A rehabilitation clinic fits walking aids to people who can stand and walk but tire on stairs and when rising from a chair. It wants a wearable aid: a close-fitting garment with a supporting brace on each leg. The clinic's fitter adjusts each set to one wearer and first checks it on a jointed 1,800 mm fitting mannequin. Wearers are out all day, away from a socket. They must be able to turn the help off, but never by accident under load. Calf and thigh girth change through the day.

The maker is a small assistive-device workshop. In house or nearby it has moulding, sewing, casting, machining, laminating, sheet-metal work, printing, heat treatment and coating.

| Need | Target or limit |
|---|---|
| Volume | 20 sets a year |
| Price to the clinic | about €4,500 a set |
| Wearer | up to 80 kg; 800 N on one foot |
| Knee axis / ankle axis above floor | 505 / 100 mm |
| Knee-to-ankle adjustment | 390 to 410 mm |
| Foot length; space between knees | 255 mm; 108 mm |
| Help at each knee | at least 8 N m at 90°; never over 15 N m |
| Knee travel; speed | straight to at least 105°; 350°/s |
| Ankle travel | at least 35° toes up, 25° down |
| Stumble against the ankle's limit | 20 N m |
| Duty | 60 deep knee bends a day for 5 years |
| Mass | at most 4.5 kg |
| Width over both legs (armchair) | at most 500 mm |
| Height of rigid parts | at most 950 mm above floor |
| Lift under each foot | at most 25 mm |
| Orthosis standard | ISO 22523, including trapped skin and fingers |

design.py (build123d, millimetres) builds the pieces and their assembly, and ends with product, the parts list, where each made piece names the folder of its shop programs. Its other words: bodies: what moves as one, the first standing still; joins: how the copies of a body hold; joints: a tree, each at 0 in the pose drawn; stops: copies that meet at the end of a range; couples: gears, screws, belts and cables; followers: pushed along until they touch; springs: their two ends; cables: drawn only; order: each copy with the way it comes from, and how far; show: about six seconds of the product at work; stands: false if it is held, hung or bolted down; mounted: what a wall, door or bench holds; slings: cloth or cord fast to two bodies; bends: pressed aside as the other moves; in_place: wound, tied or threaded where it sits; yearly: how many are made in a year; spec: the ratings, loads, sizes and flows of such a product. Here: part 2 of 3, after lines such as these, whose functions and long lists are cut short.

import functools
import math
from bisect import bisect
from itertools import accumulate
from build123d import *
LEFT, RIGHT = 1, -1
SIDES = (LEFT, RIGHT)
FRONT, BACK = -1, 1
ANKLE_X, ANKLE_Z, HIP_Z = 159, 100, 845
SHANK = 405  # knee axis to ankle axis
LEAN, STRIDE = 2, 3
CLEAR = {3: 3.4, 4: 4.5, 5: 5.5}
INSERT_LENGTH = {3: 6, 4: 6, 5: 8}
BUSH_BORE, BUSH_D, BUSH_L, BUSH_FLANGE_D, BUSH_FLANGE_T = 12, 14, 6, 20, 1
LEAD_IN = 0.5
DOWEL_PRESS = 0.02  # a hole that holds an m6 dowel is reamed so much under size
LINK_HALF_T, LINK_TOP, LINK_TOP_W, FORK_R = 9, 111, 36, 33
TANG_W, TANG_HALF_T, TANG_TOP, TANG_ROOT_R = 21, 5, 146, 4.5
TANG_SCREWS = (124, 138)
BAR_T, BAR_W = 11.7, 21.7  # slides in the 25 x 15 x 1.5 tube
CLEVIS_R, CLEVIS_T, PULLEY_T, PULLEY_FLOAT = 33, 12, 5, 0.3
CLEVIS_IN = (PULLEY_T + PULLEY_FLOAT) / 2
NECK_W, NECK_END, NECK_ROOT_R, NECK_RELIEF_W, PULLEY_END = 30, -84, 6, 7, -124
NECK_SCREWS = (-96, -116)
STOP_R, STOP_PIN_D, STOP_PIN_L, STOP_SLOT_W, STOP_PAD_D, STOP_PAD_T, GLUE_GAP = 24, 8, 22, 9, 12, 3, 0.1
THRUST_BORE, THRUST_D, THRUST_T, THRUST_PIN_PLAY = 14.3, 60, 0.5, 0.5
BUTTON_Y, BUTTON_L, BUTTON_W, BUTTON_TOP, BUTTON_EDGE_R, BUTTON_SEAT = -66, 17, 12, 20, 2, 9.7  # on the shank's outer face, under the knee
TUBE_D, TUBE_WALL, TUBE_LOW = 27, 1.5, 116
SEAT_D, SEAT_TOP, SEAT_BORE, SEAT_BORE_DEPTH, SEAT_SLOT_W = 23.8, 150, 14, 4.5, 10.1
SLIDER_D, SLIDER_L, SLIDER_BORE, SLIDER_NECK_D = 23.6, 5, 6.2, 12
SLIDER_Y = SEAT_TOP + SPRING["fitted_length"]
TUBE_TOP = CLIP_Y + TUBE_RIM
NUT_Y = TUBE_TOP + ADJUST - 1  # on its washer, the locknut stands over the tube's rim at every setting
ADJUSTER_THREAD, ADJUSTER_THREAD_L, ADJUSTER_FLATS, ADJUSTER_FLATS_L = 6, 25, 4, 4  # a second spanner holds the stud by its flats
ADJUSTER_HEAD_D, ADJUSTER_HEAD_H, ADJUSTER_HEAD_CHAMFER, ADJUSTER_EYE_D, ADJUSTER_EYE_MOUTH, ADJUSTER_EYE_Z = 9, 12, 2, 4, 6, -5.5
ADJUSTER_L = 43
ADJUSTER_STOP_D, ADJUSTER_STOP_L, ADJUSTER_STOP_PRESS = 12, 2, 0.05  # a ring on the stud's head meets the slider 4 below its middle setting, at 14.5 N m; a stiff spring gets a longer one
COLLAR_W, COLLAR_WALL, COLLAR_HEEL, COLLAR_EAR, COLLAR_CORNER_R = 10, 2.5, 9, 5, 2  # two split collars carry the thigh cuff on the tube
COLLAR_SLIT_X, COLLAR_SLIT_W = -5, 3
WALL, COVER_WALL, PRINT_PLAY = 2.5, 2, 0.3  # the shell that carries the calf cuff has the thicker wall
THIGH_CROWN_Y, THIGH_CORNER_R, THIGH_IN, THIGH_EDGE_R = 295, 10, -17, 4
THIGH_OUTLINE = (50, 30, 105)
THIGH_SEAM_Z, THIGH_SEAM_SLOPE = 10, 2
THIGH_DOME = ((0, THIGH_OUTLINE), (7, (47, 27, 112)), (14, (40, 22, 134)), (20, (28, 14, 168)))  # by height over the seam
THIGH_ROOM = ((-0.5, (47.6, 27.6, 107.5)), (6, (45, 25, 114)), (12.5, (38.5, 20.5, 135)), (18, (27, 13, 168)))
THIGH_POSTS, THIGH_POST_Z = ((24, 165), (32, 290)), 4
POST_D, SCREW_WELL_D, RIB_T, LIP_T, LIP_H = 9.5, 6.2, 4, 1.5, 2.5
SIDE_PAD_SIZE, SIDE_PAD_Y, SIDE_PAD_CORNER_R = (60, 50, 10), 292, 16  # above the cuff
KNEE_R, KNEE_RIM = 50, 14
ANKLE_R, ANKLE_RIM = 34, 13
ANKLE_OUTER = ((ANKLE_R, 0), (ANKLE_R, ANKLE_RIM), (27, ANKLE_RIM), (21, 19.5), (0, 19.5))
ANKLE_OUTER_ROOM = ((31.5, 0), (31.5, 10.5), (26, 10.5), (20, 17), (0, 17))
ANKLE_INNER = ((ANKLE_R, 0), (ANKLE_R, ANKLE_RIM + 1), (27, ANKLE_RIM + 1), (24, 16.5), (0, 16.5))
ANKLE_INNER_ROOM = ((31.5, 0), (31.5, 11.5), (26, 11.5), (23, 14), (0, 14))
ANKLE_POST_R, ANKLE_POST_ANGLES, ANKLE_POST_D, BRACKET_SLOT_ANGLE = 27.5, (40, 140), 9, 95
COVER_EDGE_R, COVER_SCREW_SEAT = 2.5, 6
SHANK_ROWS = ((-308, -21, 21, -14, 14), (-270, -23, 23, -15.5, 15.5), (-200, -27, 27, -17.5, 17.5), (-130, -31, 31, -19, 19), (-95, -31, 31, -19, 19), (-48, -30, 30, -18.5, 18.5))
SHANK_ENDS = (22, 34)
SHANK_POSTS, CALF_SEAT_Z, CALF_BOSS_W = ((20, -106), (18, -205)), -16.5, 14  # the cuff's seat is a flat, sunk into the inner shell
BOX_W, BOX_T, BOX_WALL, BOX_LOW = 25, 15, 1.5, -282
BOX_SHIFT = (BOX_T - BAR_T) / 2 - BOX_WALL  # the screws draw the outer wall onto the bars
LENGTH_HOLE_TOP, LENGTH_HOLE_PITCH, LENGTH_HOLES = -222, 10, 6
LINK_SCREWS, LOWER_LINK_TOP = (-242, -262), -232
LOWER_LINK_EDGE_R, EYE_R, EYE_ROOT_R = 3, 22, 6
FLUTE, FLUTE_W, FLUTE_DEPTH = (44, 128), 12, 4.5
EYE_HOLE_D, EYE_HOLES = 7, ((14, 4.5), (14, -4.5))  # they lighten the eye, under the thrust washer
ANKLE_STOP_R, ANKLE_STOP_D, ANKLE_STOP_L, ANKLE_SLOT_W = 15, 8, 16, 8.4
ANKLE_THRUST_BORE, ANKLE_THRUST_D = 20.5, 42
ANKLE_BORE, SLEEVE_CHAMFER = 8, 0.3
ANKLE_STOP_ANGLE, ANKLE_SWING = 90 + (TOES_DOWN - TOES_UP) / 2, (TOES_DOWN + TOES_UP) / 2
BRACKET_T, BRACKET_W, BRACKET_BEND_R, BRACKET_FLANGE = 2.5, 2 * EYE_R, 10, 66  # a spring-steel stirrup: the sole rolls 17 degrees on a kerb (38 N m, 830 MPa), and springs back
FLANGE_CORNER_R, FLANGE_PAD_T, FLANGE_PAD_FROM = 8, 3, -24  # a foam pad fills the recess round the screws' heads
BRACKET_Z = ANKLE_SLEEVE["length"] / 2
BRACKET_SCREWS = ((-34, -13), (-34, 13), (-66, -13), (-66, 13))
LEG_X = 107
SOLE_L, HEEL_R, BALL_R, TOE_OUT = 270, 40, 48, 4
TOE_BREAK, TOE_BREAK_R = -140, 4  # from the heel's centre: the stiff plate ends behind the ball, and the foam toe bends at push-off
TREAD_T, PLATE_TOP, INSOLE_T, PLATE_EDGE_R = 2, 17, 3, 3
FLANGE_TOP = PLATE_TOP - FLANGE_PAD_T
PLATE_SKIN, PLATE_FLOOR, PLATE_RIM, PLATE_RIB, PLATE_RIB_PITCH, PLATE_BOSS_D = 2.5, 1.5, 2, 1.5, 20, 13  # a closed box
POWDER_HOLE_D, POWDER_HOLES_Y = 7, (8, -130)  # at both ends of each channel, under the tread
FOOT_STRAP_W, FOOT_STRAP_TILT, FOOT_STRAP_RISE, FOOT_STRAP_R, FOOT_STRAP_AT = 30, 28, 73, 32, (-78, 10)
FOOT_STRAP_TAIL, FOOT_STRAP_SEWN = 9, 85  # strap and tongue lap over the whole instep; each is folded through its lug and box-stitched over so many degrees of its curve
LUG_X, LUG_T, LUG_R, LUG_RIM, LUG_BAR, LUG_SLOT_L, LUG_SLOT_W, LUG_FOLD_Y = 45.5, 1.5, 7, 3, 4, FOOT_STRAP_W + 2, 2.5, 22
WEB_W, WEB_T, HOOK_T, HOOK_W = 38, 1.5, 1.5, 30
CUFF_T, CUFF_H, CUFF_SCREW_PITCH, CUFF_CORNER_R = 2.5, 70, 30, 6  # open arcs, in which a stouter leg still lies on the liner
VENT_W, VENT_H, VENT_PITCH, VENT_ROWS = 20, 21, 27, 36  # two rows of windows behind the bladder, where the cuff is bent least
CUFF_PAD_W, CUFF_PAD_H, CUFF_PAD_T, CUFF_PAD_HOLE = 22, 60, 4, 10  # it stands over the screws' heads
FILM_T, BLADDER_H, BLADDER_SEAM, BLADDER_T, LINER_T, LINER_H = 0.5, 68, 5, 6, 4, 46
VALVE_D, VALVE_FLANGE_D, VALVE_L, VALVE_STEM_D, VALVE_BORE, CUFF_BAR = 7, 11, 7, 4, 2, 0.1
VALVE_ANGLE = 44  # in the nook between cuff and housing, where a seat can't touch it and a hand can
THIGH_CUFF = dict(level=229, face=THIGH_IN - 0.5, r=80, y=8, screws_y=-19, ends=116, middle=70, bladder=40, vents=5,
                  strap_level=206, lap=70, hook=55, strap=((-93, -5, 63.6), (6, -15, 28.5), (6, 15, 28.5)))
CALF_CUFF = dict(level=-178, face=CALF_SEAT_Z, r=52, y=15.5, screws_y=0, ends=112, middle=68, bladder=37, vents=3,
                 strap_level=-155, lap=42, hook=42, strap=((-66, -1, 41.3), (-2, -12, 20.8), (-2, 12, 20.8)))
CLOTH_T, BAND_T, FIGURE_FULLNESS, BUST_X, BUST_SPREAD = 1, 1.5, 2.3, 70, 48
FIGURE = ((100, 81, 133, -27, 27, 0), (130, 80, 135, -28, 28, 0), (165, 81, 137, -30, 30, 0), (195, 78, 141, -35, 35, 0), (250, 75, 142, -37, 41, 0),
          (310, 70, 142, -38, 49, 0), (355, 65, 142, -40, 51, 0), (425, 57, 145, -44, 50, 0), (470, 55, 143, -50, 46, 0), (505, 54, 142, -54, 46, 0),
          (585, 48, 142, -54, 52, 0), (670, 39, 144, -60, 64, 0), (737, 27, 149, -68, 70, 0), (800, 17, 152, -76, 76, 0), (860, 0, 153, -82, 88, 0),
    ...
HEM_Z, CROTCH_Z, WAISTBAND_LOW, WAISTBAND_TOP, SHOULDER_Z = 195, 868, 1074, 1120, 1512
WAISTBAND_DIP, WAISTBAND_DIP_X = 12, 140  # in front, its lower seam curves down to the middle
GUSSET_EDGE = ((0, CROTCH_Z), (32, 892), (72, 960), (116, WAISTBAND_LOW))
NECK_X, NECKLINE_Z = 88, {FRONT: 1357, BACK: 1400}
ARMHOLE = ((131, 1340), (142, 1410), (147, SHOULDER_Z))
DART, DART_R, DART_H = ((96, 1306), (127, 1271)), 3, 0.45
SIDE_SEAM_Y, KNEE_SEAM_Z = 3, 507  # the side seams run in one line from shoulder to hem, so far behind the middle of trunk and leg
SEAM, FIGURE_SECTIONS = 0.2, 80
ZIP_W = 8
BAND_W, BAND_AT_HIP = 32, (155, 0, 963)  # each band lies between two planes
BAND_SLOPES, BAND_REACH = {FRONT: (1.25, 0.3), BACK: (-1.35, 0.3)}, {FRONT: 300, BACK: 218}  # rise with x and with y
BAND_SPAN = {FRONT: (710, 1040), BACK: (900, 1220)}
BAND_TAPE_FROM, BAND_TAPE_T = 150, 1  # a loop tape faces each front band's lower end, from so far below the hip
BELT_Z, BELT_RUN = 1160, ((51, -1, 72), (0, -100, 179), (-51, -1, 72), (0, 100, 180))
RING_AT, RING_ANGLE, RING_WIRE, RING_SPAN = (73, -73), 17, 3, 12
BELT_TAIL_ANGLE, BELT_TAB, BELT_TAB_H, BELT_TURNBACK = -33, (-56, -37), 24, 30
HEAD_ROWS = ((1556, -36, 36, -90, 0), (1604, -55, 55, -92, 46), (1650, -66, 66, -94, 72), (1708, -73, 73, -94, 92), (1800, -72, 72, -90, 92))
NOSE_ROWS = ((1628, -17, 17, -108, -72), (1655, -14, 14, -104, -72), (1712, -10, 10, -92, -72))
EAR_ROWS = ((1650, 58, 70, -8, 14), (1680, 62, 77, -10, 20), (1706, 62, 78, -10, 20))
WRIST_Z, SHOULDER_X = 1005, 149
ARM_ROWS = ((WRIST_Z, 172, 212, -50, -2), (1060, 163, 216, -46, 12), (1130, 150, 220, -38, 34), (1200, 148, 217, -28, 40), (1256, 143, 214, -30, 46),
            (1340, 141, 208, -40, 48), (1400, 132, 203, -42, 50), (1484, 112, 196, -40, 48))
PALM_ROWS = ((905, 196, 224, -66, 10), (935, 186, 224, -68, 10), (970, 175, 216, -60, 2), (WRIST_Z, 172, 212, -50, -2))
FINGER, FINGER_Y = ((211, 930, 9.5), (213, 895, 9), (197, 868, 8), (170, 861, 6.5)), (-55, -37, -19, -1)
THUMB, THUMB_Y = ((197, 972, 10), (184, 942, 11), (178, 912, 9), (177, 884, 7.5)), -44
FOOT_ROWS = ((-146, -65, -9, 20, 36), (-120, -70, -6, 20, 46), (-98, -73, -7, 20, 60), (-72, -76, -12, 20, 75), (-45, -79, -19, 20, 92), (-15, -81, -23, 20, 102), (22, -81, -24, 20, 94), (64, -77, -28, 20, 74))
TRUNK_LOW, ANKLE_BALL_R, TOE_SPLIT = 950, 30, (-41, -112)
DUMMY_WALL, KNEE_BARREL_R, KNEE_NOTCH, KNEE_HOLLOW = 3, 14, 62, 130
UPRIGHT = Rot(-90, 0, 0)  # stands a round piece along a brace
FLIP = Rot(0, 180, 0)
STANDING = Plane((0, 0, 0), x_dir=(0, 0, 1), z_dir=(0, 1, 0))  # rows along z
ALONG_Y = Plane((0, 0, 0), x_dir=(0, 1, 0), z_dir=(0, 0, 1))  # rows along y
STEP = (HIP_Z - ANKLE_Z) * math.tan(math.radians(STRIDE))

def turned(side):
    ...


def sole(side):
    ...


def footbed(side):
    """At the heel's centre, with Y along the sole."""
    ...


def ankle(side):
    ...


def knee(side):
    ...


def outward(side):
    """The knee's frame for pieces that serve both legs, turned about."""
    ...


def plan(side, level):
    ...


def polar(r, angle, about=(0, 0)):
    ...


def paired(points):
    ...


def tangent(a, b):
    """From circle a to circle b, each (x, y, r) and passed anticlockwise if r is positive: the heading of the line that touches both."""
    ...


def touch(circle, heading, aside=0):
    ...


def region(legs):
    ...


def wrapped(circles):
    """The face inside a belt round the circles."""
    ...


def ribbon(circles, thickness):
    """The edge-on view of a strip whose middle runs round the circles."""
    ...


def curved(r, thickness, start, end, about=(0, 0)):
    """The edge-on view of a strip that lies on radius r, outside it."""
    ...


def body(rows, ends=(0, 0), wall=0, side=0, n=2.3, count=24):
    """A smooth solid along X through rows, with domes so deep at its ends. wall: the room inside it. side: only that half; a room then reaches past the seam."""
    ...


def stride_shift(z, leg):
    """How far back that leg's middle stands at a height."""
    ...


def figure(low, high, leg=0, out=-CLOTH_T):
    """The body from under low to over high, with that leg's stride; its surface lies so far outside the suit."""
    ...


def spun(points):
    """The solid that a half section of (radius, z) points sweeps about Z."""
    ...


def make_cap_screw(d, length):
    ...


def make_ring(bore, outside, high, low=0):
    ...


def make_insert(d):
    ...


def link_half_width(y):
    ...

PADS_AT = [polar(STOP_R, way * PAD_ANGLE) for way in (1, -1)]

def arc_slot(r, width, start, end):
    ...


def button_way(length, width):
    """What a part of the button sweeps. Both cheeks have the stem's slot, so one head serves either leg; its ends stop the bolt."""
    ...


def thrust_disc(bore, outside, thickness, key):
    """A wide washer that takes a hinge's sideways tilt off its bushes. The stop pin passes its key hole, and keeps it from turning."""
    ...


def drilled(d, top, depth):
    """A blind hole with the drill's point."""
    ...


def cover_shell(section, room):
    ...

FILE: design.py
def make_spring_seat():
    """A plug in the tube's lower end, slotted for the thigh head's tang."""
    length = SEAT_TOP - TUBE_LOW
    with BuildPart() as seat:
        Cylinder(SEAT_D / 2, length, align=(Align.CENTER, Align.CENTER, Align.MIN))
        chamfer(seat.edges().filter_by(GeomType.CIRCLE), LEAD_IN)
        add(drilled(SEAT_BORE, length, SEAT_BORE_DEPTH), mode=Mode.SUBTRACT)
        Box(TUBE_D, SEAT_SLOT_W, TANG_TOP - TUBE_LOW, align=(Align.CENTER, Align.CENTER, Align.MIN), mode=Mode.SUBTRACT)
        for d, way in ((CLEAR[4], 1), (4, -1)):
            with BuildSketch(Plane.XZ):
                with Locations([(0, y - TUBE_LOW) for y in TANG_SCREWS]):
                    Circle(d / 2)
            extrude(amount=way * TUBE_D, mode=Mode.SUBTRACT)
    return seat.part


def make_spring(sizes):
    return make_ring(sizes["outer"] - 2 * sizes["wire"], sizes["outer"], sizes["fitted_length"])


def make_slider():
    """It stands on the spring, and its neck lifts the adjuster's nut out of the tube."""
    with BuildPart() as slider:
        Cylinder(SLIDER_D / 2, SLIDER_L, align=(Align.CENTER, Align.CENTER, Align.MIN))
        chamfer(slider.edges().filter_by(GeomType.CIRCLE), LEAD_IN)
        Cylinder(SLIDER_NECK_D / 2, NUT_Y - SLIDER_Y, align=(Align.CENTER, Align.CENTER, Align.MIN))
        chamfer(slider.edges().group_by(Axis.Z)[-1], LEAD_IN)
        Hole(SLIDER_BORE / 2)
    return slider.part


def adjuster_eye():
    """Both mouths of the cross hole, Z pointing out of them."""
    return [Pos(way * ADJUSTER_HEAD_D / 2, 0, ADJUSTER_EYE_Z) * Rot(0, way * 90, 0) for way in (1, -1)]


def make_adjuster():
    """An eye stud, which hangs in the cord's upper eye. Its head lies under z = 0."""
    r, head, nose = ADJUSTER_THREAD / 2, ADJUSTER_HEAD_D / 2, ADJUSTER_HEAD_CHAMFER
    with BuildPart() as adjuster:
        add(spun([(0, -ADJUSTER_HEAD_H), (head - nose, -ADJUSTER_HEAD_H), (head, nose - ADJUSTER_HEAD_H), (head, r - head), (r, 0), (r, ADJUSTER_L - 0.8), (r - 0.8, ADJUSTER_L), (0, ADJUSTER_L)]))
        with Locations(adjuster_eye()):
            CounterSinkHole(ADJUSTER_EYE_D / 2, ADJUSTER_EYE_MOUTH / 2, counter_sink_angle=90)
        with BuildSketch(Plane.XY.offset(ADJUSTER_L)):
            with GridLocations(ADJUSTER_FLATS + ADJUSTER_THREAD, 0, 2, 1):
                Rectangle(ADJUSTER_THREAD, ADJUSTER_THREAD)
        extrude(amount=-ADJUSTER_FLATS_L, mode=Mode.SUBTRACT)
    return adjuster.part


def make_adjuster_stop():
    """A ring that grips the stud and sits on its head's cone. The slider can't be screwed down past it."""
    r, head, outside = ADJUSTER_THREAD / 2, ADJUSTER_HEAD_D / 2, ADJUSTER_STOP_D / 2
    bore = r - ADJUSTER_STOP_PRESS / 2
    return spun([(bore, r - bore), (head, r - head), (outside, r - head), (outside, ADJUSTER_STOP_L), (bore, ADJUSTER_STOP_L)])


def collar_outline():
    """In plan, about the tube: the foot lies under the cuff, and the ear takes its screw."""
    r, foot, ear = COLLAR_CORNER_R, THIGH_CUFF["face"], THIGH_CUFF["screws_y"] - COLLAR_EAR
    return wrapped([(0, 0, TUBE_D / 2 + COLLAR_WALL), (foot + r, COLLAR_HEEL - r, r), (foot + r, ear + r, r), (COLLAR_EAR - r, ear + r, r)])


def make_cuff_collar():
    """The cuff's screw passes the foot and draws the slit shut."""
    with BuildPart() as collar:
        with BuildSketch():
            add(collar_outline())
            Circle(TUBE_D / 2, mode=Mode.SUBTRACT)
            with Locations((COLLAR_SLIT_X, 0)):
                Rectangle(COLLAR_SLIT_W, TUBE_D, align=(Align.CENTER, Align.MAX), mode=Mode.SUBTRACT)
        extrude(amount=COLLAR_W / 2, both=True)
        for d, way in ((CLEAR[5], -1), (5, 1)):
            with BuildSketch(Plane.YZ.offset(COLLAR_SLIT_X)):
                with Locations((THIGH_CUFF["screws_y"], 0)):
                    Circle(d / 2)
            extrude(amount=way * TUBE_D, mode=Mode.SUBTRACT)
    return collar.part


# ======== Thigh housing

THIGH_SEAM = Plane(Pos(0, THIGH_OUTLINE[2], THIGH_SEAM_Z) * Rot(THIGH_SEAM_SLOPE, 0, 0) * Pos(0, -THIGH_OUTLINE[2], 0))


def thigh_outline(sizes=THIGH_OUTLINE, inset=0):
    top_r, half, low = sizes
    x, y = half - THIGH_CORNER_R, low + THIGH_CORNER_R
    return wrapped([(0, THIGH_CROWN_Y, top_r - inset), (-x, y, THIGH_CORNER_R - inset), (x, y, THIGH_CORNER_R - inset)])


def thigh_dome(sections):
    return Solid.make_loft([THIGH_SEAM.offset(high) * thigh_outline(sizes).outer_wire() for high, sizes in sections])


def thigh_saddles():
    """Two ribs that hold the tube, each with a screw post at both ends."""
    with BuildSketch() as saddles:
        for x, y in THIGH_POSTS:
            with Locations((0, y)):
                Rectangle(2 * x, RIB_T)
        with Locations(paired(THIGH_POSTS)):
            Circle(POST_D / 2)
    return saddles.sketch


def thigh_core(top):
    """The room that the tube takes in the housing, and the upper link's notch, open up to Z = top."""
    with BuildPart() as core:
        with Locations(Pos(0, TUBE_LOW - PRINT_PLAY, 0) * UPRIGHT):
            Cylinder(TUBE_D / 2, TUBE_TOP - TUBE_LOW + 2 * PRINT_PLAY, align=(Align.CENTER, Align.CENTER, Align.MIN))
        with Locations((0, TUBE_LOW, top)):
            Box(2 * (link_half_width(THIGH_OUTLINE[2]) + PRINT_PLAY), TUBE_D, top + LINK_HALF_T + PRINT_PLAY, align=(Align.CENTER, Align.MAX, Align.MAX))
    return core.part


def cuff_screws(cuff):
    return [(cuff["screws_y"], cuff["level"] + way * CUFF_SCREW_PITCH / 2) for way in (-1, 1)]


def thigh_tub(inset):
    with BuildPart() as tub:
        extrude(Plane.XY.offset(THIGH_IN + inset) * thigh_outline(inset=inset), 3 * TUBE_D, dir=(0, 0, 1))
        fillet(tub.faces().sort_by(Axis.Z)[0].edges(), THIGH_EDGE_R - inset)
    return tub.part


def make_thigh_tray(side):
    with BuildPart() as tray:
        add(thigh_tub(0))
        split(bisect_by=THIGH_SEAM, keep=Keep.BOTTOM)
        add(thigh_tub(COVER_WALL), mode=Mode.SUBTRACT)
        floor = Plane.XY.offset(THIGH_IN + 1)
        with BuildSketch(floor):
            add(thigh_saddles())
        extrude(amount=-PRINT_PLAY - THIGH_IN - 1)
        with BuildSketch(floor):
            with Locations(paired(THIGH_POSTS)):
                Circle(POST_D / 2)
        extrude(amount=THIGH_POST_Z - THIGH_IN - 1)
        with BuildSketch(floor):  # ledges for the tube's ends, clear of the slider
            with Locations((0, TUBE_LOW - PRINT_PLAY - RIB_T / 2), (0, TUBE_TOP + PRINT_PLAY + RIB_T / 2)):
                Rectangle(TUBE_D / 2, RIB_T)
        extrude(amount=-THIGH_IN - 1 - TUBE_D / 2 + TUBE_WALL - PRINT_PLAY)
        add(thigh_core(TUBE_D), mode=Mode.SUBTRACT)
        with BuildSketch(floor):  # the collars' feet pass these windows, and key the housing to the tube
            with Locations([(x - COLLAR_EAR - PRINT_PLAY, y) for x, y in cuff_screws(THIGH_CUFF)]):
                Rectangle(COLLAR_EAR - THIGH_CUFF["screws_y"] + COLLAR_HEEL + 1 + 2 * PRINT_PLAY, COLLAR_W + 2 * PRINT_PLAY, align=(Align.MIN, Align.CENTER))
        extrude(amount=COVER_WALL, both=True, mode=Mode.SUBTRACT)
        with BuildSketch(Plane.XY.offset(THIGH_POST_Z)):
            with Locations(paired(THIGH_POSTS)):
                Circle(4 / 2)
        extrude(amount=-INSERT_LENGTH[3] - 2, mode=Mode.SUBTRACT)
        if side == RIGHT:
            mirror(about=Plane.XY, mode=Mode.REPLACE)
    return tray.part


def make_thigh_cover():
    with BuildPart() as inside:
        extrude(Plane.XY.offset(THIGH_POST_Z) * thigh_saddles(), 2 * TUBE_D)
        add(thigh_dome([(high + 1, sizes) for high, sizes in THIGH_ROOM]).fuse(Solid.extrude(THIGH_SEAM.offset(1) * thigh_outline(inset=2 * WALL), (0, 0, -TUBE_D))), mode=Mode.INTERSECT)
    with BuildPart() as cover:
        add(thigh_dome(THIGH_DOME))
        add(thigh_dome(THIGH_ROOM), mode=Mode.SUBTRACT)
        with BuildSketch(THIGH_SEAM.offset(-LIP_H)):
            add(thigh_outline(inset=COVER_WALL + PRINT_PLAY))
            add(thigh_outline(inset=COVER_WALL + PRINT_PLAY + LIP_T), mode=Mode.SUBTRACT)
        extrude(amount=2.2 * LIP_H)
        add(inside.part)
        add(thigh_core(LINK_HALF_T + PRINT_PLAY), mode=Mode.SUBTRACT)
        with Locations([(*at, 2 * TUBE_D) for at in paired(THIGH_POSTS)]):
            CounterBoreHole(CLEAR[3] / 2, SCREW_WELL_D / 2, 2 * TUBE_D - THIGH_POST_Z - COVER_SCREW_SEAT)
    return cover.part


def make_side_pad():
    wide, high, thick = SIDE_PAD_SIZE
    with BuildPart() as pad:
        with BuildSketch():
            RectangleRounded(wide, high, SIDE_PAD_CORNER_R)
        extrude(amount=thick)
    return pad.part


# ======== Shank

LENGTH_HOLES_Y = [LENGTH_HOLE_TOP - k * LENGTH_HOLE_PITCH for k in range(LENGTH_HOLES)]
ANKLE_STOP_AT = polar(ANKLE_STOP_R, ANKLE_STOP_ANGLE)


def make_shank_tube():
    with BuildPart() as tube:
        with BuildSketch(Plane.XZ.offset(-NECK_END)):
            Rectangle(BOX_W, BOX_T)
            Rectangle(BOX_W - 2 * BOX_WALL, BOX_T - 2 * BOX_WALL, mode=Mode.SUBTRACT)
        extrude(amount=NECK_END - BOX_LOW)
        with BuildSketch():
            with Locations([(0, y) for y in (*NECK_SCREWS, *LENGTH_HOLES_Y)]):
                Circle(CLEAR[5] / 2)
        extrude(amount=BOX_T, mode=Mode.SUBTRACT)
    return tube.part


def make_shank_shell(half):
    """half: 1 is the outer shell, -1 the inner one, which takes the inserts and the cuff."""
    with BuildPart() as inside:
        with BuildSketch():
            for x, y in SHANK_POSTS:
                with Locations((0, y)):
                    Rectangle(2 * x, RIB_T)
            with Locations(paired(SHANK_POSTS)):
                Circle(POST_D / 2)
            with Locations((0, BOX_LOW)):  # the tube's end stops in this rib
                Rectangle(2 * BOX_W, 2 * RIB_T)
            if half < 0:
                with Locations(cuff_screws(CALF_CUFF)):  # these lead the cuff's twist into the tube
                    Rectangle(3 * BOX_W, RIB_T)
        extrude(amount=half * BOX_W)
        if half < 0:
            with BuildSketch(Plane.XY.offset(CALF_SEAT_Z + WALL)):  # the wall behind the cuff's seat
                with Locations((0, CALF_CUFF["level"])):
                    Rectangle(3 * BOX_W, CUFF_H + 2 * (PRINT_PLAY + WALL))
            extrude(amount=-BOX_W)
        add(ALONG_Y * body(SHANK_ROWS, SHANK_ENDS, WALL / 2, half, 2.5), mode=Mode.INTERSECT)
    with BuildPart() as shell:
        add(ALONG_Y * body(SHANK_ROWS, SHANK_ENDS, 0, half, 2.5))
        add(ALONG_Y * body(SHANK_ROWS, SHANK_ENDS, WALL if half < 0 else COVER_WALL, half, 2.5), mode=Mode.SUBTRACT)
        add(inside.part)
        if half < 0:
            with BuildSketch(Plane.XY.offset(CALF_SEAT_Z + 1)):
                with Locations((0, CALF_CUFF["level"])):
                    SlotCenterToCenter(CUFF_SCREW_PITCH, CALF_BOSS_W, rotation=90)
            extrude(amount=INSERT_LENGTH[5] + 1)
            with Locations((0, CALF_CUFF["level"], CALF_SEAT_Z)):
                Box(3 * BOX_W, CUFF_H + 2 * PRINT_PLAY, BOX_T, align=(Align.CENTER, Align.CENTER, Align.MAX), mode=Mode.SUBTRACT)
            with Locations(cuff_screws(CALF_CUFF)):
                Hole(6 / 2)
            with BuildSketch():
                with Locations(paired(SHANK_POSTS)):
                    Circle(4 / 2)
            extrude(amount=-INSERT_LENGTH[3] - 2, mode=Mode.SUBTRACT)
        else:
            with Locations([(*at, BOX_W) for at in paired(SHANK_POSTS)]):
                CounterBoreHole(CLEAR[3] / 2, SCREW_WELL_D / 2, BOX_W - COVER_SCREW_SEAT)
            extrude(button_way(BUTTON_L + 4 * PRINT_PLAY, BUTTON_W + 4 * PRINT_PLAY), BOX_W, mode=Mode.SUBTRACT)
        with Locations((0, BOX_LOW - PRINT_PLAY, -BOX_SHIFT)):
            Box(BOX_W + PRINT_PLAY, NECK_END - BOX_LOW + PRINT_PLAY, BOX_T, align=(Align.CENTER, Align.MIN, Align.CENTER), mode=Mode.SUBTRACT)
        Box(NECK_W + 2 * PRINT_PLAY, -2 * NECK_END, CLEVIS_T + 2 * PRINT_PLAY, mode=Mode.SUBTRACT)
        Box(BAR_W + 2 * PRINT_PLAY, 2 * SHANK, BAR_T + 2 * PRINT_PLAY, mode=Mode.SUBTRACT)
        Cylinder(KNEE_R + 1.5, 2 * BOX_W, mode=Mode.SUBTRACT)
    return shell.part


def flute():
    return wrapped([(0, y, FLUTE_W / 2) for y in FLUTE])


def lower_link_outline(lead_in=0, longer=0):
    with BuildSketch() as outline:
        Circle(EYE_R)
        Rectangle(BAR_W, SHANK + LOWER_LINK_TOP + longer, align=(Align.CENTER, Align.MIN))
        fillet([v for v in outline.vertices() if 1 < v.Y < EYE_R], EYE_ROOT_R)
        if lead_in:
            chamfer(outline.vertices().group_by(Axis.Y)[-1], lead_in)
    return outline.sketch


def make_lower_link():
    with BuildPart() as link:
        extrude(lower_link_outline(), BAR_T / 2, both=True)
        top = SHANK + LOWER_LINK_TOP
        fillet([e for e in link.edges() if abs(e.center().Z) > 1 and e.center().Y < top - 1], LOWER_LINK_EDGE_R)
        with BuildSketch():
            add(lower_link_outline(2 * LEAD_IN))
        extrude(amount=BAR_T, both=True, mode=Mode.INTERSECT)
        with BuildSketch(Plane.XY.offset(BAR_T / 2 - FLUTE_DEPTH), Plane.XY.offset(-BAR_T / 2)):
            add(flute())
        extrude(amount=FLUTE_DEPTH, mode=Mode.SUBTRACT)
        with Locations((0, 0, BAR_T / 2)):
            CounterSinkHole(BUSH_D / 2, BUSH_D / 2 + LEAD_IN, counter_sink_angle=90)  # 14 H7 for the bushes
        with Locations(ANKLE_STOP_AT):
            Hole((ANKLE_STOP_D - DOWEL_PRESS) / 2)
        with Locations(paired(EYE_HOLES)):
            Hole(EYE_HOLE_D / 2)
        with Locations([(0, SHANK + y) for y in LINK_SCREWS]):
            Hole(5 / 2)
    return link.part


# ======== Ankle and foot

ANKLE_POSTS = [polar(ANKLE_POST_R, angle) for angle in ANKLE_POST_ANGLES]


def make_ankle_thrust_washer():
    key = wrapped([(*at, (ANKLE_STOP_D + THRUST_PIN_PLAY) / 2) for at in ((0, 0), ANKLE_STOP_AT)])
    return thrust_disc(ANKLE_THRUST_BORE, ANKLE_THRUST_D, BUSH_FLANGE_T, key)

def make_ankle_cover(inner):
    section, room = (ANKLE_INNER, ANKLE_INNER_ROOM) if inner else (ANKLE_OUTER, ANKLE_OUTER_ROOM)
    with BuildPart() as cover:
        add(cover_shell(section, room))
        with BuildSketch():
            with Locations(ANKLE_POSTS):
                Circle(ANKLE_POST_D / 2)
        extrude(amount=room[1][1] + 1.5)
        if inner:
            with BuildSketch():
                with Locations(ANKLE_POSTS):
                    Circle(4 / 2)
            extrude(amount=INSERT_LENGTH[3] + 2, mode=Mode.SUBTRACT)
            with BuildSketch():
                add(curved(EYE_R, ANKLE_R, -90 - BRACKET_SLOT_ANGLE, -90 + BRACKET_SLOT_ANGLE))
            extrude(amount=room[1][1], mode=Mode.SUBTRACT)
        else:
            with BuildSketch():  # pilots on the link's eye
                add(curved(EYE_R + PRINT_PLAY, LIP_T, ANKLE_POST_ANGLES[1], 360 + ANKLE_POST_ANGLES[0]))
            extrude(amount=room[1][1] + 4)
            with Locations([(*at, ANKLE_R) for at in ANKLE_POSTS]):
                CounterBoreHole(CLEAR[3] / 2, SCREW_WELL_D / 2, ANKLE_R - COVER_SCREW_SEAT)
        with BuildSketch(Plane.XZ):
            RectangleRounded(BAR_W + PRINT_PLAY, BAR_T, LOWER_LINK_EDGE_R)
        extrude(amount=-2 * ANKLE_R, mode=Mode.SUBTRACT)
    return cover.part


def bracket_run():
    """Edge-on, from above the ankle down and inward along the level flange: X outward, Y up, origin on the ankle axis."""
    x, r = -BRACKET_Z - BRACKET_T / 2, BRACKET_BEND_R + BRACKET_T / 2
    drop, lean = ANKLE_Z - FLANGE_TOP + BRACKET_T / 2 - r, math.radians(LEAN)
    bend = (x - r, ((x - r) * math.sin(lean) - drop) / math.cos(lean), -r)
    return [(x, EYE_R + 1, 0), bend, (*polar(BRACKET_FLANGE - r, 180 + LEAN, touch(bend, 180 + LEAN)), 0)]


BRACKET_SOLE = Rot(0, 0, LEAN) * Pos(0, -ANKLE_Z, 0) * UPRIGHT  # the sole's frame, seen from the bracket


def make_foot_bracket():
    reach = ANKLE_SWING + math.degrees((ANKLE_STOP_D - ANKLE_SLOT_W) / 2 / ANKLE_STOP_R)
    with BuildPart() as bracket:
        extrude(ribbon(bracket_run(), BRACKET_T), BRACKET_W / 2, both=True)
        with BuildSketch(Plane.ZY):
            Circle(EYE_R)
            Rectangle(BRACKET_W, ANKLE_Z, align=(Align.CENTER, Align.MAX))
            Circle(ANKLE_BORE / 2, mode=Mode.SUBTRACT)
            add(arc_slot(ANKLE_STOP_R, ANKLE_SLOT_W, 90 - reach, 90 + reach), mode=Mode.SUBTRACT)
        extrude(amount=ANKLE_Z, mode=Mode.INTERSECT)
        fillet(bracket.edges().filter_by(lambda e: abs(e.length - BRACKET_T) < 0.01).group_by(Axis.X)[0], FLANGE_CORNER_R)
        with Locations(Pos(-BRACKET_Z - BRACKET_T, 0, 0) * Rot(0, -90, 0)):
            CounterSinkHole(ANKLE_BORE / 2, ANKLE_BORE / 2 + LEAD_IN, BRACKET_T, counter_sink_angle=90)  # 8 H7 for the ankle pin
        with Locations([BRACKET_SOLE * Pos(*at, FLANGE_TOP) for at in BRACKET_SCREWS]):
            Hole(CLEAR[5] / 2, BRACKET_T + 1)
    return bracket.part


def sole_outline(inset=0):
    """About the heel's centre."""
    return wrapped([(0, 0, HEEL_R - inset), (0, HEEL_R + BALL_R - SOLE_L, BALL_R - inset)])


def sole_part(end, inset=0, past=0):
    """The outline's part at the FRONT or BACK of the toe break, and so far past it."""
    with BuildSketch() as part:
        add(sole_outline(inset))
        with Locations((0, TOE_BREAK + end * (SOLE_L / 2 - past))):
            Rectangle(SOLE_L, SOLE_L, mode=Mode.INTERSECT)
    return part.sketch


def sole_block(end):
    with BuildPart() as block:
        extrude(Plane.XY.offset(TREAD_T) * sole_outline(), PLATE_TOP - TREAD_T, dir=(0, 0, 1))
        fillet(block.edges().group_by(Axis.Z)[-1], PLATE_EDGE_R)
        extrude(sole_part(end), PLATE_TOP, dir=(0, 0, 1), mode=Mode.INTERSECT)
    return block.part


def flange_room(start=0, play=PRINT_PLAY):
    """From X = start to the flange's end."""
    end = (BRACKET_SOLE.inverse() * Pos(bracket_run()[-1])).position.X - play
    with BuildSketch() as room:
        with Locations((start, 0)):
            Rectangle(start - end, BRACKET_W + 2 * play, align=(Align.MAX, Align.CENTER))
        fillet(room.vertices().group_by(Axis.X)[0], FLANGE_CORNER_R)
    return room.sketch


def lug_places(side):
    """Where the foot strap's lugs are screwed to the plate's two sides, Z pointing out of it."""
    return [footbed(side) * Pos(way * LUG_X, *FOOT_STRAP_AT) * Rot(0, way * 90, 0) for way in (1, -1)]


def make_footplate(side):
    bed, floor, seat = footbed(LEFT), TREAD_T + PLATE_FLOOR, FLANGE_TOP - BRACKET_T
    with BuildPart() as hollow:
        with BuildSketch(Plane(bed).offset(floor)):  # four channels from the heel forward
            add(sole_part(BACK, PLATE_RIM, -TOE_BREAK_R))
            with GridLocations(PLATE_RIB_PITCH, 0, 3, 1):
                Rectangle(PLATE_RIB, 2 * SOLE_L, mode=Mode.SUBTRACT)
            with Locations(paired([(LUG_X, FOOT_STRAP_AT[0])])):
                Rectangle(2 * PLATE_BOSS_D, PLATE_BOSS_D, mode=Mode.SUBTRACT)
        extrude(amount=PLATE_TOP - PLATE_SKIN - floor)
        with Locations(*BRACKET_SCREWS):
            Hole(PLATE_BOSS_D / 2, PLATE_TOP)
        extrude(Plane.XY.offset(seat - PLATE_SKIN) * flange_room(play=PLATE_SKIN), PLATE_TOP, mode=Mode.SUBTRACT)
    with BuildPart() as plate:
        add(sole_block(BACK))
        fillet(plate.edges().group_by(Axis.Y)[0].sort_by(Axis.Z)[0], TOE_BREAK_R)  # the sole rolls over this edge
        with BuildSketch(Plane.XY.offset(TREAD_T)):
            with Locations([(0, y) for y in POWDER_HOLES_Y]):
                with GridLocations(PLATE_RIB_PITCH, 0, 4, 1):
                    Circle(POWDER_HOLE_D / 2)
        extrude(amount=PLATE_FLOOR, mode=Mode.SUBTRACT)
        add(bed * plate.part, mode=Mode.REPLACE)
        with Locations(lug_places(LEFT)):
            Cylinder(PLATE_BOSS_D / 2, PLATE_BOSS_D / 2, align=(Align.CENTER, Align.CENTER, Align.MAX))
            Cylinder(5 / 2, INSERT_LENGTH[4] + 3, align=(Align.CENTER, Align.CENTER, Align.MAX), mode=Mode.SUBTRACT)
        add(hollow.part, mode=Mode.SUBTRACT)
        extrude(Plane.XY.offset(seat) * flange_room(), PLATE_TOP, mode=Mode.SUBTRACT)
        with Locations(*BRACKET_SCREWS):
            Hole(6 / 2)
        if side == RIGHT:
            mirror(about=Plane.YZ, mode=Mode.REPLACE)
    return plate.part


def make_toe_block():
    return sole_block(FRONT)


def make_tread():
    with BuildPart() as tread:
        extrude(sole_outline(), TREAD_T / 2, both=True)
    return tread.part


def make_flange_pad():
    with BuildPart() as pad:
        with BuildSketch():
            add(flange_room(FLANGE_PAD_FROM, 0))
            with Locations(*BRACKET_SCREWS):
                Circle(CUFF_PAD_HOLE / 2, mode=Mode.SUBTRACT)
        extrude(amount=FLANGE_PAD_T / 2, both=True)
    return pad.part


def make_insole():
    with BuildPart() as insole:
        with BuildSketch():
            add(footbed(LEFT) * sole_outline(PLATE_EDGE_R))
            with Locations((-BRACKET_Z - BRACKET_BEND_R, 0)):
                RectangleRounded(BRACKET_W, BRACKET_W + 2, 2, align=(Align.MIN, Align.CENTER), mode=Mode.SUBTRACT)
        extrude(amount=INSOLE_T / 2, both=True)
    return insole.part


def make_foot_strap_lug():
    """The webbing's fold bears on the bar over the slot."""
    bar = LUG_FOLD_Y - math.sqrt(WEB_T ** 2 - (LUG_T / 2) ** 2)
    x, low, top = LUG_SLOT_L / 2, bar - LUG_SLOT_W, bar + LUG_BAR - LUG_RIM
    with BuildPart() as lug:
        with BuildSketch():
            add(wrapped([(0, 0, LUG_R), *((*at, LUG_RIM) for at in ((x, low), (x, top), (-x, top), (-x, low)))]))
            with Locations((0, bar - LUG_SLOT_W / 2)):
                RectangleRounded(LUG_SLOT_L, LUG_SLOT_W, (LUG_SLOT_L - FOOT_STRAP_W) / 2, mode=Mode.SUBTRACT)
            Circle(CLEAR[4] / 2, mode=Mode.SUBTRACT)
        extrude(amount=LUG_T / 2, both=True)
    return lug.part


def foot_strap_run(layer):
    """The arch over the instep, with the lugs' screws at Y = 0. layer: 1 is the strap, -1 the tongue under it, and 0 the hook tape between them."""
    x, fold, lift, sewn = LUG_X + LUG_T / 2, 1.5 * WEB_T, WEB_T + HOOK_T, WEB_T + SEAM
    out = (layer + 1) * lift / 2
    near = (x - fold - FOOT_STRAP_R, FOOT_STRAP_RISE + lift - FOOT_STRAP_R, FOOT_STRAP_R - lift + out)
    far = (FOOT_STRAP_R - x - fold, FOOT_STRAP_RISE - FOOT_STRAP_R, FOOT_STRAP_R + out)
    back = (*near[:2], -near[2] - sewn) if layer > 0 else (*far[:2], far[2] - sewn)
    heading = layer * (90 + FOOT_STRAP_SEWN) + 90 * (layer + 1)
    folded = [(*polar(-2 * WEB_T, heading, touch(back, heading)), 0), back, (layer * x, LUG_FOLD_Y, -fold)]
    if layer < 0:
        return [*folded, (*far[:2], -far[2]), (*near[:2], -near[2]), (near[0] + near[2], near[1] - FOOT_STRAP_TAIL, 0)]
    return [*([*folded, near] if layer else [(*touch(near, 180), 0)]), far, (far[0] - far[2], far[1] - FOOT_STRAP_TAIL, 0)]


def make_foot_strap(layer):
    with BuildPart() as strap:
        extrude(ribbon(foot_strap_run(layer), WEB_T), FOOT_STRAP_W / 2, both=True)
    return strap.part


def make_foot_hook_tape():
    with BuildPart() as tape:
        extrude(ribbon(foot_strap_run(0), HOOK_T), FOOT_STRAP_W / 2, both=True)
    return tape.part


# ======== Cuffs and leg straps. A bladder's pieces are drawn about the cuff's centre, with their middle on Y.

def cuff_centre(cuff):
    return (cuff["face"] - cuff["r"], cuff["y"])


def cuff_run(cuff):
    middle = (*cuff_centre(cuff), cuff["r"] - CUFF_T / 2)
    end = polar(CUFF_T + 1, cuff["ends"] + 90, touch(middle, cuff["ends"] + 90))
    return [(cuff["face"] - CUFF_T / 2, cuff["screws_y"] - CUFF_PAD_W / 2, 0), middle, (*end, 0)]


def in_cuff(cuff):
    """The bladder's frame, seen from the cuff."""
    return Pos(*cuff_centre(cuff)) * Rot(0, 0, cuff["middle"] - 90)


def valve_place(cuff):
    """On the inside of the bladder's back, Z pointing out through the cuff."""
    return Rot(0, 0, VALVE_ANGLE - cuff["middle"]) * Pos(0, bladder_sizes(cuff)[0], 0) * UPRIGHT


def vent(r):
    """A window of the flat blank, as rolling to radius r leaves it: its sides point to the centre."""
    with BuildPart() as window:
        for x in (r - 2 * CUFF_T, r + CUFF_T):
            with BuildSketch(Plane.YZ.offset(x)):
                RectangleRounded(VENT_W * x / r, VENT_H, CUFF_CORNER_R)
        loft()
    return window.part


def make_cuff(cuff):
    window, step = vent(cuff["r"]), math.degrees(VENT_PITCH / cuff["r"])
    with BuildPart() as plate:
        extrude(ribbon(cuff_run(cuff), CUFF_T), CUFF_H / 2, both=True)
        corners = [e for e in plate.edges() if abs(e.length - CUFF_T) < 0.01 and len([f for f in plate.faces() if e in f.edges()]) == 2]
        fillet(corners, CUFF_CORNER_R)
        with BuildSketch(Plane.YZ):
            with Locations([(y, z - cuff["level"]) for y, z in cuff_screws(cuff)]):
                Circle(CLEAR[5] / 2)
        extrude(amount=cuff["face"] - 2 * CUFF_T, mode=Mode.SUBTRACT)
        with Locations(in_cuff(cuff) * valve_place(cuff)):
            Cylinder(VALVE_D / 2 + 0.5, 4 * CUFF_T, mode=Mode.SUBTRACT)
        with Locations([Pos(*cuff_centre(cuff), way * VENT_ROWS / 2) for way in (1, -1)]):
            with PolarLocations(0, cuff["vents"], cuff["ends"] - step / 2, -step * cuff["vents"]):
                add(window, mode=Mode.SUBTRACT)
    return plate.part


def make_cuff_pad():
    with BuildPart() as pad:
        with BuildSketch():
            RectangleRounded(CUFF_PAD_W, CUFF_PAD_H, CUFF_CORNER_R)
            with GridLocations(0, CUFF_SCREW_PITCH, 1, 2):
                Circle(CUFF_PAD_HOLE / 2, mode=Mode.SUBTRACT)
        extrude(amount=CUFF_PAD_T)
    return pad.part


def bladder_sizes(cuff):
    """The radius on which its two skins are sealed together, and half the angle that they span."""
    r = cuff["r"] - CUFF_T - FILM_T
    return r, cuff["bladder"] + math.degrees(BLADDER_SEAM / r)


def bladder_crown(cuff):
    """Centre and radius of the filled bladder's face."""
    r, _ = bladder_sizes(cuff)
    half, y = polar(r, 90 - cuff["bladder"])
    rise = r - BLADDER_T - y
    crown_r = (half ** 2 + rise ** 2) / (2 * rise)
    return (0, r - BLADDER_T - crown_r), crown_r


def bladder_air(cuff, skin=0, past=0):
    """The air in the bladder; with skin, the face round it too."""
    (r, span), (centre, crown_r) = bladder_sizes(cuff), bladder_crown(cuff)
    edge = BLADDER_H / 2 - BLADDER_SEAM + skin * math.sqrt(2)
    with BuildPart() as air:
        with BuildSketch(Plane(Rot(0, 0, 90 - span) * Rot(90, 0, 0))):
            Polygon((r + past, -edge - past), (r + past, edge + past), (r - 2 * BLADDER_T, edge - 2 * BLADDER_T), (r - 2 * BLADDER_T, 2 * BLADDER_T - edge), align=None)
        revolve(axis=Axis.Z, revolution_arc=2 * span)
        with Locations(centre):
            Cylinder(crown_r - skin, CUFF_H, mode=Mode.SUBTRACT)
    return air.part


def make_bladder_back(cuff):
    r, span = bladder_sizes(cuff)
    with BuildPart() as back:
        extrude(curved(r, FILM_T, 90 - span, 90 + span), BLADDER_H / 2, both=True)
        with Locations(valve_place(cuff)):
            Cylinder(VALVE_D / 2, 4 * CUFF_T, mode=Mode.SUBTRACT)
    return back.part


def make_bladder_face(cuff):
    r, span = bladder_sizes(cuff)
    with BuildPart() as face:
        extrude(curved(r - FILM_T, FILM_T, 90 - span, 90 + span), BLADDER_H / 2, both=True)
        add(bladder_air(cuff, FILM_T, -FILM_T / 2))
        add(bladder_air(cuff, 0, FILM_T), mode=Mode.SUBTRACT)
    return face.part


def liner_arc(cuff):
    """Inner radius, thickness, first and last angle, and centre."""
    centre, crown_r = bladder_crown(cuff)
    span = math.degrees(math.asin(0.8 * polar(bladder_sizes(cuff)[0], 90 - cuff["bladder"])[0] / crown_r))
    return crown_r - FILM_T - LINER_T, LINER_T, 90 - span, 90 + span, centre


def make_liner(cuff):
    with BuildPart() as liner:
        extrude(curved(*liner_arc(cuff)), LINER_H / 2, both=True)
    return liner.part


def strap_run(cuff):
    """From behind the brace round cuff, limb and housing, and once more round the cuff: that lap is the spare length for a stouter leg. Also the place of the hook tape under its tail."""
    corner_r, lift = 10, WEB_T + HOOK_T
    back = (*cuff_centre(cuff), cuff["r"] + WEB_T / 2)
    corner = (*polar(CUFF_T + 2, cuff["ends"] + 90, polar(cuff["r"] - corner_r, cuff["ends"], back)), corner_r + WEB_T / 2)
    rest = [(x, y, r + WEB_T / 2) for x, y, r in cuff["strap"]]
    lap = [(x, y, r + lift) for x, y, r in (back, corner)]
    first, last = tangent(rest[-1], lap[0]), tangent(corner, rest[0])
    start, tail = polar(-cuff["lap"], first, touch(back, first)), polar(cuff["hook"], last, touch(corner, last, lift))
    tape = Pos(*polar(cuff["hook"] / 2, last, touch(corner, last, lift / 2))) * Rot(0, 0, last)
    return [(*start, 0), back, corner, *rest, *lap, (*tail, 0)], tape


def make_leg_strap(cuff):
    with BuildPart() as strap:
        extrude(ribbon(strap_run(cuff)[0], WEB_T), WEB_W / 2, both=True)
    return strap.part


def make_hook_tape(cuff):
    with BuildPart() as tape:
        Box(cuff["hook"], HOOK_T, WEB_W)
    return tape.part


# ======== Suit. Each panel is a layer on the figure, cut to its pattern as seen from the front.

def waist_span(low, high, x0=-200, x1=200):
    with BuildSketch() as span:
        Polygon((x0, low), (x1, low), (x1, high), (x0, high), align=None)
    return span.sketch


def waistband_pattern(face):
    with BuildSketch() as pattern:
        add(waist_span(WAISTBAND_LOW, WAISTBAND_TOP))
        if face == FRONT:
            ends = paired([(WAISTBAND_DIP_X, WAISTBAND_LOW)])
            add(region([[ends[0], (0, WAISTBAND_LOW - WAISTBAND_DIP), ends[1]], ends[::-1]]))
    return pattern.sketch


def gusset_pattern():
    with BuildSketch() as pattern:
        with BuildLine():
            Spline(*GUSSET_EDGE)
            Polyline(GUSSET_EDGE[-1], (0, WAISTBAND_LOW), GUSSET_EDGE[0])
        make_face()
        add(waistband_pattern(FRONT), mode=Mode.SUBTRACT)
    return pattern.sketch


def leg_pattern():
    with BuildSketch() as pattern:
        add(waist_span(HEM_Z, WAISTBAND_LOW, x0=SEAM / 2))
        add([gusset_pattern(), waistband_pattern(FRONT)], mode=Mode.SUBTRACT)
    return pattern.sketch


def bodice_pattern(face):
    with BuildSketch() as pattern:
        with BuildLine():
            Spline(*ARMHOLE)
            Polyline(ARMHOLE[-1], (NECK_X, SHOULDER_Z), (0, NECKLINE_Z[face]), (0, WAISTBAND_TOP), (200, WAISTBAND_TOP), (200, ARMHOLE[0][1]), ARMHOLE[0])
        make_face()
        if face == FRONT:
            mirror(about=Plane.YZ)
        else:
            add(waist_span(0, SHOULDER_Z, -ZIP_W / 2, ZIP_W / 2), mode=Mode.SUBTRACT)
    return pattern.sketch


def pattern_prism(pattern):
    """The pattern, drawn out from front to back."""
    return Solid.extrude(Plane.XZ.offset(200) * pattern.face(), (0, 400, 0))


def beyond_seam(face, leg, start=0, depth=300):
    """All that lies on one face's side of the side seams, from so far past them."""
    line = [(SIDE_SEAM_Y + stride_shift(z, leg) + face * start, z) for z in (0, *[HIP_Z] * abs(leg), FIGURE[-1][0])]
    with BuildPart() as room:
        with BuildSketch(Plane.YZ):
            Polygon(*line, *((y + face * depth, z) for y, z in line[::-1]), align=None)
        extrude(amount=250, both=True)
    return room.part


def darts(form, out):
    """The folds of the two bust darts: welts that stand on a surface so far outside the form, and sink into it at their ends."""
    points = []
    for k in range(9):
        x, z = (a + (b - a) * k / 8 for a, b in zip(*DART))
        at, normal = form.find_intersection_points(Axis((x, -200, z), (0, 1, 0)))[0]
        points.append(at - normal * (DART_R - CLOTH_T - (DART_H if 0 < k < 8 else -DART_H)))
    line = Edge.make_spline(points)
    welt = Solid.sweep(Face(Wire.make_circle(DART_R - CLOTH_T + out, Plane(line @ 0, z_dir=line % 0))), line)
    return [welt, welt.mirror(Plane.YZ)]


def panel_sizes(kind, face=FRONT, side=LEFT):
    """A panel's outline as seen from the front, and the leg whose stride it follows."""
    return {"leg": lambda: (leg_pattern(), side),
            "seat": lambda: (waist_span(KNEE_SEAM_Z, WAISTBAND_LOW, x0=SEAM / 2), side),
            "calf": lambda: (waist_span(HEM_Z, KNEE_SEAM_Z, x0=0), side),
            "gusset": lambda: (gusset_pattern(), 0),
            "waistband": lambda: (waistband_pattern(face), 0),
            "bodice": lambda: (bodice_pattern(face), 0),
            "zip": lambda: (waist_span(WAISTBAND_TOP, NECKLINE_Z[BACK] + 5, -ZIP_W / 2, ZIP_W / 2), 0)}[kind]()


def make_panel(kind, face=FRONT, side=LEFT):
    pattern, leg = panel_sizes(kind, face, side)
    span = (pattern.bounding_box().min.Y, pattern.bounding_box().max.Y, leg)
    with BuildPart() as panel:
        add(figure(*span, 0))
        add(pattern_prism(pattern) & beyond_seam(face, leg), mode=Mode.INTERSECT)
        if (kind, face) == ("bodice", FRONT):
            add(darts(figure(*span), CLOTH_T))
        add(figure(*span), mode=Mode.SUBTRACT)
        if kind == "gusset":
            mirror(about=Plane.YZ)
        elif side == RIGHT:
            mirror(about=Plane.YZ, mode=Mode.REPLACE)
    return panel.part


def band_frame(face):
    """At the hip, where front and back meet: X along the band and outward, Y backward, Z across it."""
    across = {way: Vector(-x, -y, 1) for way, (x, y) in BAND_SLOPES.items()}
    return Plane(BAND_AT_HIP, x_dir=across[FRONT].cross(across[BACK]).cross(across[face]), z_dir=across[face]).location


def band_room(face, more=0):
    return band_frame(face) * Pos(BAND_W - BAND_REACH[face] / 2, face * 100, 0) * Box(BAND_REACH[face] + 2 * (BAND_W + more), 200 + 2 * more, BAND_W + 2 * more)


def make_band(face, side):
    span = (*BAND_SPAN[face], side)
    with BuildPart() as band:
        add(figure(*span, BAND_T))
        add(band_room(face), mode=Mode.INTERSECT)
        add(figure(*span, 0), mode=Mode.SUBTRACT)
        if side == RIGHT:
            mirror(about=Plane.YZ, mode=Mode.REPLACE)
    return band.part


def make_band_tape(side):
    span = (*BAND_SPAN[FRONT], side)
    room = band_frame(FRONT) * Pos(-BAND_TAPE_FROM - 50, -100, 0) * Box(100, 200, BAND_W)
    with BuildPart() as tape:
        add(figure(*span, BAND_T + BAND_TAPE_T))
        add(room, mode=Mode.INTERSECT)
        add(figure(*span, BAND_T), mode=Mode.SUBTRACT)
        if side == RIGHT:
            mirror(about=Plane.YZ, mode=Mode.REPLACE)
    return tape.part


def make_zip():
    with BuildPart() as zip_:
        add(make_panel("zip", BACK))
        with BuildSketch(Plane.XZ.offset(0.5 - zip_.part.bounding_box().max.Y)):
            with Locations((0, NECKLINE_Z[BACK] - 23)):
                SlotOverall(26, ZIP_W - 2, rotation=90)
        extrude(amount=-3)
    return zip_.part


def belt_run():
    """From the free tail through the ring, round the waist, and through the ring's other side, where it is sewn back."""
    fold = -(RING_WIRE + WEB_T) / 2
    bars = [(*polar(way * RING_SPAN / 2, RING_ANGLE, RING_AT), fold) for way in (1, -1)]
    waist = [(x, y, r + WEB_T / 2) for x, y, r in BELT_RUN]
    over = (*waist[0][:2], -waist[0][2] - RING_WIRE - WEB_T)
    tail = polar(2 * WEB_T, BELT_TAIL_ANGLE + 90, polar(-over[2], BELT_TAIL_ANGLE, over))
    heading = tangent(waist[-1], bars[1])
    sewn = polar(-BELT_TURNBACK, heading, touch(bars[1], heading, WEB_T + 0.2))
    return [(*tail, 0), over, bars[0], *waist, bars[1], (*sewn, 0)]


def make_belt():
    with BuildPart() as belt:
        extrude(ribbon(belt_run(), WEB_T), WEB_W / 2, both=True)
    return belt.part


def belt_patch_arc(outside):
    """The pull tab on the belt's tail, or the hook tape under it: inner radius, thickness, first and last angle, and centre."""
    x, y, r = BELT_RUN[0]
    return (r + 2 * WEB_T + RING_WIRE, 1, *BELT_TAB, (x, y)) if outside else (r + WEB_T, RING_WIRE, *BELT_TAB, (x, y))


def make_belt_patch(outside):
    with BuildPart() as patch:
        extrude(curved(*belt_patch_arc(outside)), (BELT_TAB_H if outside else HOOK_W) / 2, both=True)
    return patch.part


def make_belt_ring():
    with BuildPart() as ring:
        with BuildSketch(Plane.XZ):
            RectangleRounded(RING_SPAN + RING_WIRE, WEB_W + 3 + 2 * RING_WIRE, RING_WIRE + 1)
            RectangleRounded(RING_SPAN - RING_WIRE, WEB_W + 3, 1, mode=Mode.SUBTRACT)
        extrude(amount=RING_WIRE / 2, both=True)
        fillet([e for e in ring.edges() if abs(e.center().Y) > 1], 0.48 * RING_WIRE)
    return ring.part


# ======== Mannequin

def beyond_knee(side, upper):
    """All on one side of the knee, less the notch behind it that lets it fold."""
    way = 1 if upper else -1
    with BuildPart() as part:
        with BuildSketch(Plane(Pos(0, (side - 1) * STEP, 0) * ankle(LEFT) * Rot(0, 0, side * STRIDE) * Pos(0, SHANK, 0))):
            Polygon((0, 0), polar(200, way * KNEE_NOTCH), (200, way * 700), (-200, way * 700), (-200, 0), align=None)
            Circle(KNEE_BARREL_R + (0 if upper else 0.3), mode=Mode.ADD if upper else Mode.SUBTRACT)
        extrude(amount=250, both=True)
    return part.part


def make_dummy_thigh(side):
    with BuildPart() as thigh:
        add(figure(ANKLE_Z + SHANK - KNEE_BARREL_R, WAISTBAND_LOW, side))
        add(beyond_knee(side, True), mode=Mode.INTERSECT)
        add(pattern_prism(waist_span(0, WAISTBAND_LOW, x0=0)), mode=Mode.INTERSECT)
        add(figure(KNEE_SEAM_Z - KNEE_BARREL_R, KNEE_SEAM_Z + KNEE_HOLLOW, side, -CLOTH_T - DUMMY_WALL), mode=Mode.SUBTRACT)
        if side == RIGHT:
            mirror(about=Plane.YZ, mode=Mode.REPLACE)
    return thigh.part


def ankle_ball():
    return (LEG_X - ANKLE_X, 0, ANKLE_Z + (ANKLE_X - LEG_X) * math.tan(math.radians(LEAN)))


def make_dummy_shank(side):
    with BuildPart() as shank:
        add(figure(ANKLE_Z, ANKLE_Z + SHANK, side))
        add(beyond_knee(side, False), mode=Mode.INTERSECT)
        add(figure(KNEE_SEAM_Z - KNEE_HOLLOW, KNEE_SEAM_Z + KNEE_BARREL_R, side, -CLOTH_T - DUMMY_WALL), mode=Mode.SUBTRACT)
        with Locations(Pos(ANKLE_X, side * STEP, 0) * Pos(ankle_ball())):
            Sphere(ANKLE_BALL_R + 0.3, rotation=(0, 0, 45), mode=Mode.SUBTRACT)
        if side == RIGHT:
            mirror(about=Plane.YZ, mode=Mode.REPLACE)
    return shank.part


def make_dummy_foot(side):
    with BuildPart() as foot:
        add(ALONG_Y * body(tuple((y, -x1, -x0, z0 - 6, z1) for y, x0, x1, z0, z1 in FOOT_ROWS), (20, 30), n=2.8, count=44))
        split(bisect_by=Plane.XY.offset(PLATE_TOP + INSOLE_T))
        with Locations(ankle_ball()):
            Sphere(ANKLE_BALL_R, rotation=(0, 0, 45))
        with BuildSketch():
            with Locations((TOE_SPLIT[0], TOE_SPLIT[1] - 25)):
                SlotOverall(50, 3, rotation=90)
        extrude(amount=ANKLE_Z, mode=Mode.SUBTRACT)
        if side == RIGHT:
            mirror(about=Plane.YZ, mode=Mode.REPLACE)
    return foot.part


def make_dummy_trunk():
    with BuildPart() as trunk:
        add(figure(TRUNK_LOW, FIGURE[-1][0]))
        add(pattern_prism(waist_span(WAISTBAND_LOW, HEAD_ROWS[-1][0], -SHOULDER_X, SHOULDER_X)), mode=Mode.INTERSECT)
        add(STANDING * body(HEAD_ROWS, (34, 84), n=2.1, count=30))
        add(STANDING * body(NOSE_ROWS, (10, 12), n=2, count=20))
        ear = STANDING * body(EAR_ROWS, (12, 14), n=2, count=20)
        add([ear, ear.mirror(Plane.YZ)])
    return trunk.part


def make_dummy_arm(side):
    with BuildPart() as arm:
        add(STANDING * body(ARM_ROWS, (0, 62), n=2.1, count=36))
        with BuildSketch(Plane.XZ):
            Polygon((100, 1280), (136, 1280), (SHOULDER_X, 1370), (SHOULDER_X, 1500), (100, 1500), align=None)
        extrude(amount=100, both=True, mode=Mode.SUBTRACT)
        if side == RIGHT:
            mirror(about=Plane.YZ, mode=Mode.REPLACE)
    return arm.part


def digit(joints, y):
    """A finger through its joints (x, z, radius), with a round tip."""
    line = Edge.make_spline([(x, y, z) for x, z, _ in joints])
    radii = [*((k / (len(joints) - 1) * 0.92, r) for k, (_, _, r) in enumerate(joints)), (0.97, 0.75 * joints[-1][2]), (1, 0.3 * joints[-1][2])]
    return Solid.make_loft([Wire.make_circle(r, Plane(line @ t, x_dir=(0, 1, 0), z_dir=line % t)) for t, r in radii])


def make_dummy_hand(side):
    with BuildPart() as hand:
        add(STANDING * body(PALM_ROWS, (14, 0), n=2.1, count=12))
        for y in FINGER_Y:
            add(digit([(x, z, 0.92 * r) for x, z, r in FINGER], y))
        add(digit(THUMB, THUMB_Y))
        if side == RIGHT:
            mirror(about=Plane.YZ, mode=Mode.REPLACE)
    return hand.part


# ======== Places

CUFFS = {"Thigh": THIGH_CUFF, "Calf": CALF_CUFF}


def along_tube(side, y):
    return outward(side) * Pos(0, y, 0) * UPRIGHT


def lower_link(side):
    return knee(side) * Pos(0, -SHANK, 0)


def bracket(side):
    return ankle(side) * turned(side) * Rot(0, -90, 0)


def foot_arch(side):
    return sole(side) * footbed(side) * Pos(0, *FOOT_STRAP_AT) * Rot(90 + FOOT_STRAP_TILT, 0, 0)


def cuff_frame(side, cuff):
    return plan(side, cuff["level"])


def strap_frame(side, cuff):
    return plan(side, cuff["strap_level"])


def bladder(side, cuff):
    return cuff_frame(side, cuff) * in_cuff(cuff)


def on_cuff(side, cuff, at, depth):
    """So far inside the cuff's seat, Z toward the limb."""
    return knee(side) * Pos(*at, 0) * turned(side) * Pos(0, 0, cuff["face"] - depth) * FLIP


def on_cuff_screws(cuff, depth):
    return [on_cuff(side, cuff, at, depth) for side in SIDES for at in cuff_screws(cuff)]


def on_posts(frame, posts, z):
    return [frame(side) * turned(side) * Pos(*at, z) for side in SIDES for at in posts]


def on_sole_sides(out):
    return [sole(side) * place * Pos(0, 0, out) for side in SIDES for place in lug_places(side)]


def on_flange(z):
    return [sole(side) * Pos(side * x, y, z) for side in SIDES for x, y in BRACKET_SCREWS]


def copies(piece, places):
    return [place * piece for place in places]


def on_both(piece, frame, place=Location()):
    return [frame(side) * place * piece for side in SIDES]


def on_faces(piece, frame, z):
    """On both faces of a link of each leg, Z pointing away from it."""
    return [frame(side) * turned(way) * Pos(0, 0, z) * piece for side in SIDES for way in SIDES]


if __name__ == "__main__":
    cover_screw, cover_insert, cuff_insert = make_cap_screw(3, 12), make_insert(3), make_insert(5)

    in_cheek, across = (CLEVIS_IN + CLEVIS_T / 2) / 2, Rot(0, 90, 0)
    stop_pads = [*((*at, in_cheek - STOP_PAD_T / 2) for at in PADS_AT), (*PADS_AT[0], PULLEY_T / 2 - STOP_PAD_T)]
    assembly = Compound(children=[
        make_dummy_trunk(),  # Dummy trunk-1
        make_dummy_arm(LEFT),  # Dummy arm left-1
        make_dummy_arm(RIGHT),  # Dummy arm right-1
        make_dummy_hand(LEFT),  # Dummy hand left-1
        make_dummy_hand(RIGHT),  # Dummy hand right-1
        make_dummy_thigh(LEFT),  # Dummy thigh left-1
        make_dummy_thigh(RIGHT),  # Dummy thigh right-1
        make_dummy_shank(LEFT),  # Dummy shank left-1
        make_dummy_shank(RIGHT),  # Dummy shank right-1
        sole(LEFT) * make_dummy_foot(LEFT),  # Dummy foot left-1
        sole(RIGHT) * make_dummy_foot(RIGHT),  # Dummy foot right-1
        make_panel("bodice", FRONT),  # Bodice front-1
        make_panel("bodice", BACK, LEFT),  # Bodice back left-1
        make_panel("bodice", BACK, RIGHT),  # Bodice back right-1
        make_zip(),  # Zip-1
        make_panel("waistband", FRONT),  # Waistband front-1
        make_panel("waistband", BACK),  # Waistband back-1
        make_panel("gusset"),  # Gusset-1
        make_panel("leg", FRONT, LEFT),  # Leg front left-1
        make_panel("leg", FRONT, RIGHT),  # Leg front right-1
        make_panel("seat", BACK, LEFT),  # Seat panel left-1
        make_panel("seat", BACK, RIGHT),  # Seat panel right-1
        make_panel("calf", BACK, LEFT),  # Calf panel left-1
        make_panel("calf", BACK, RIGHT),  # Calf panel right-1
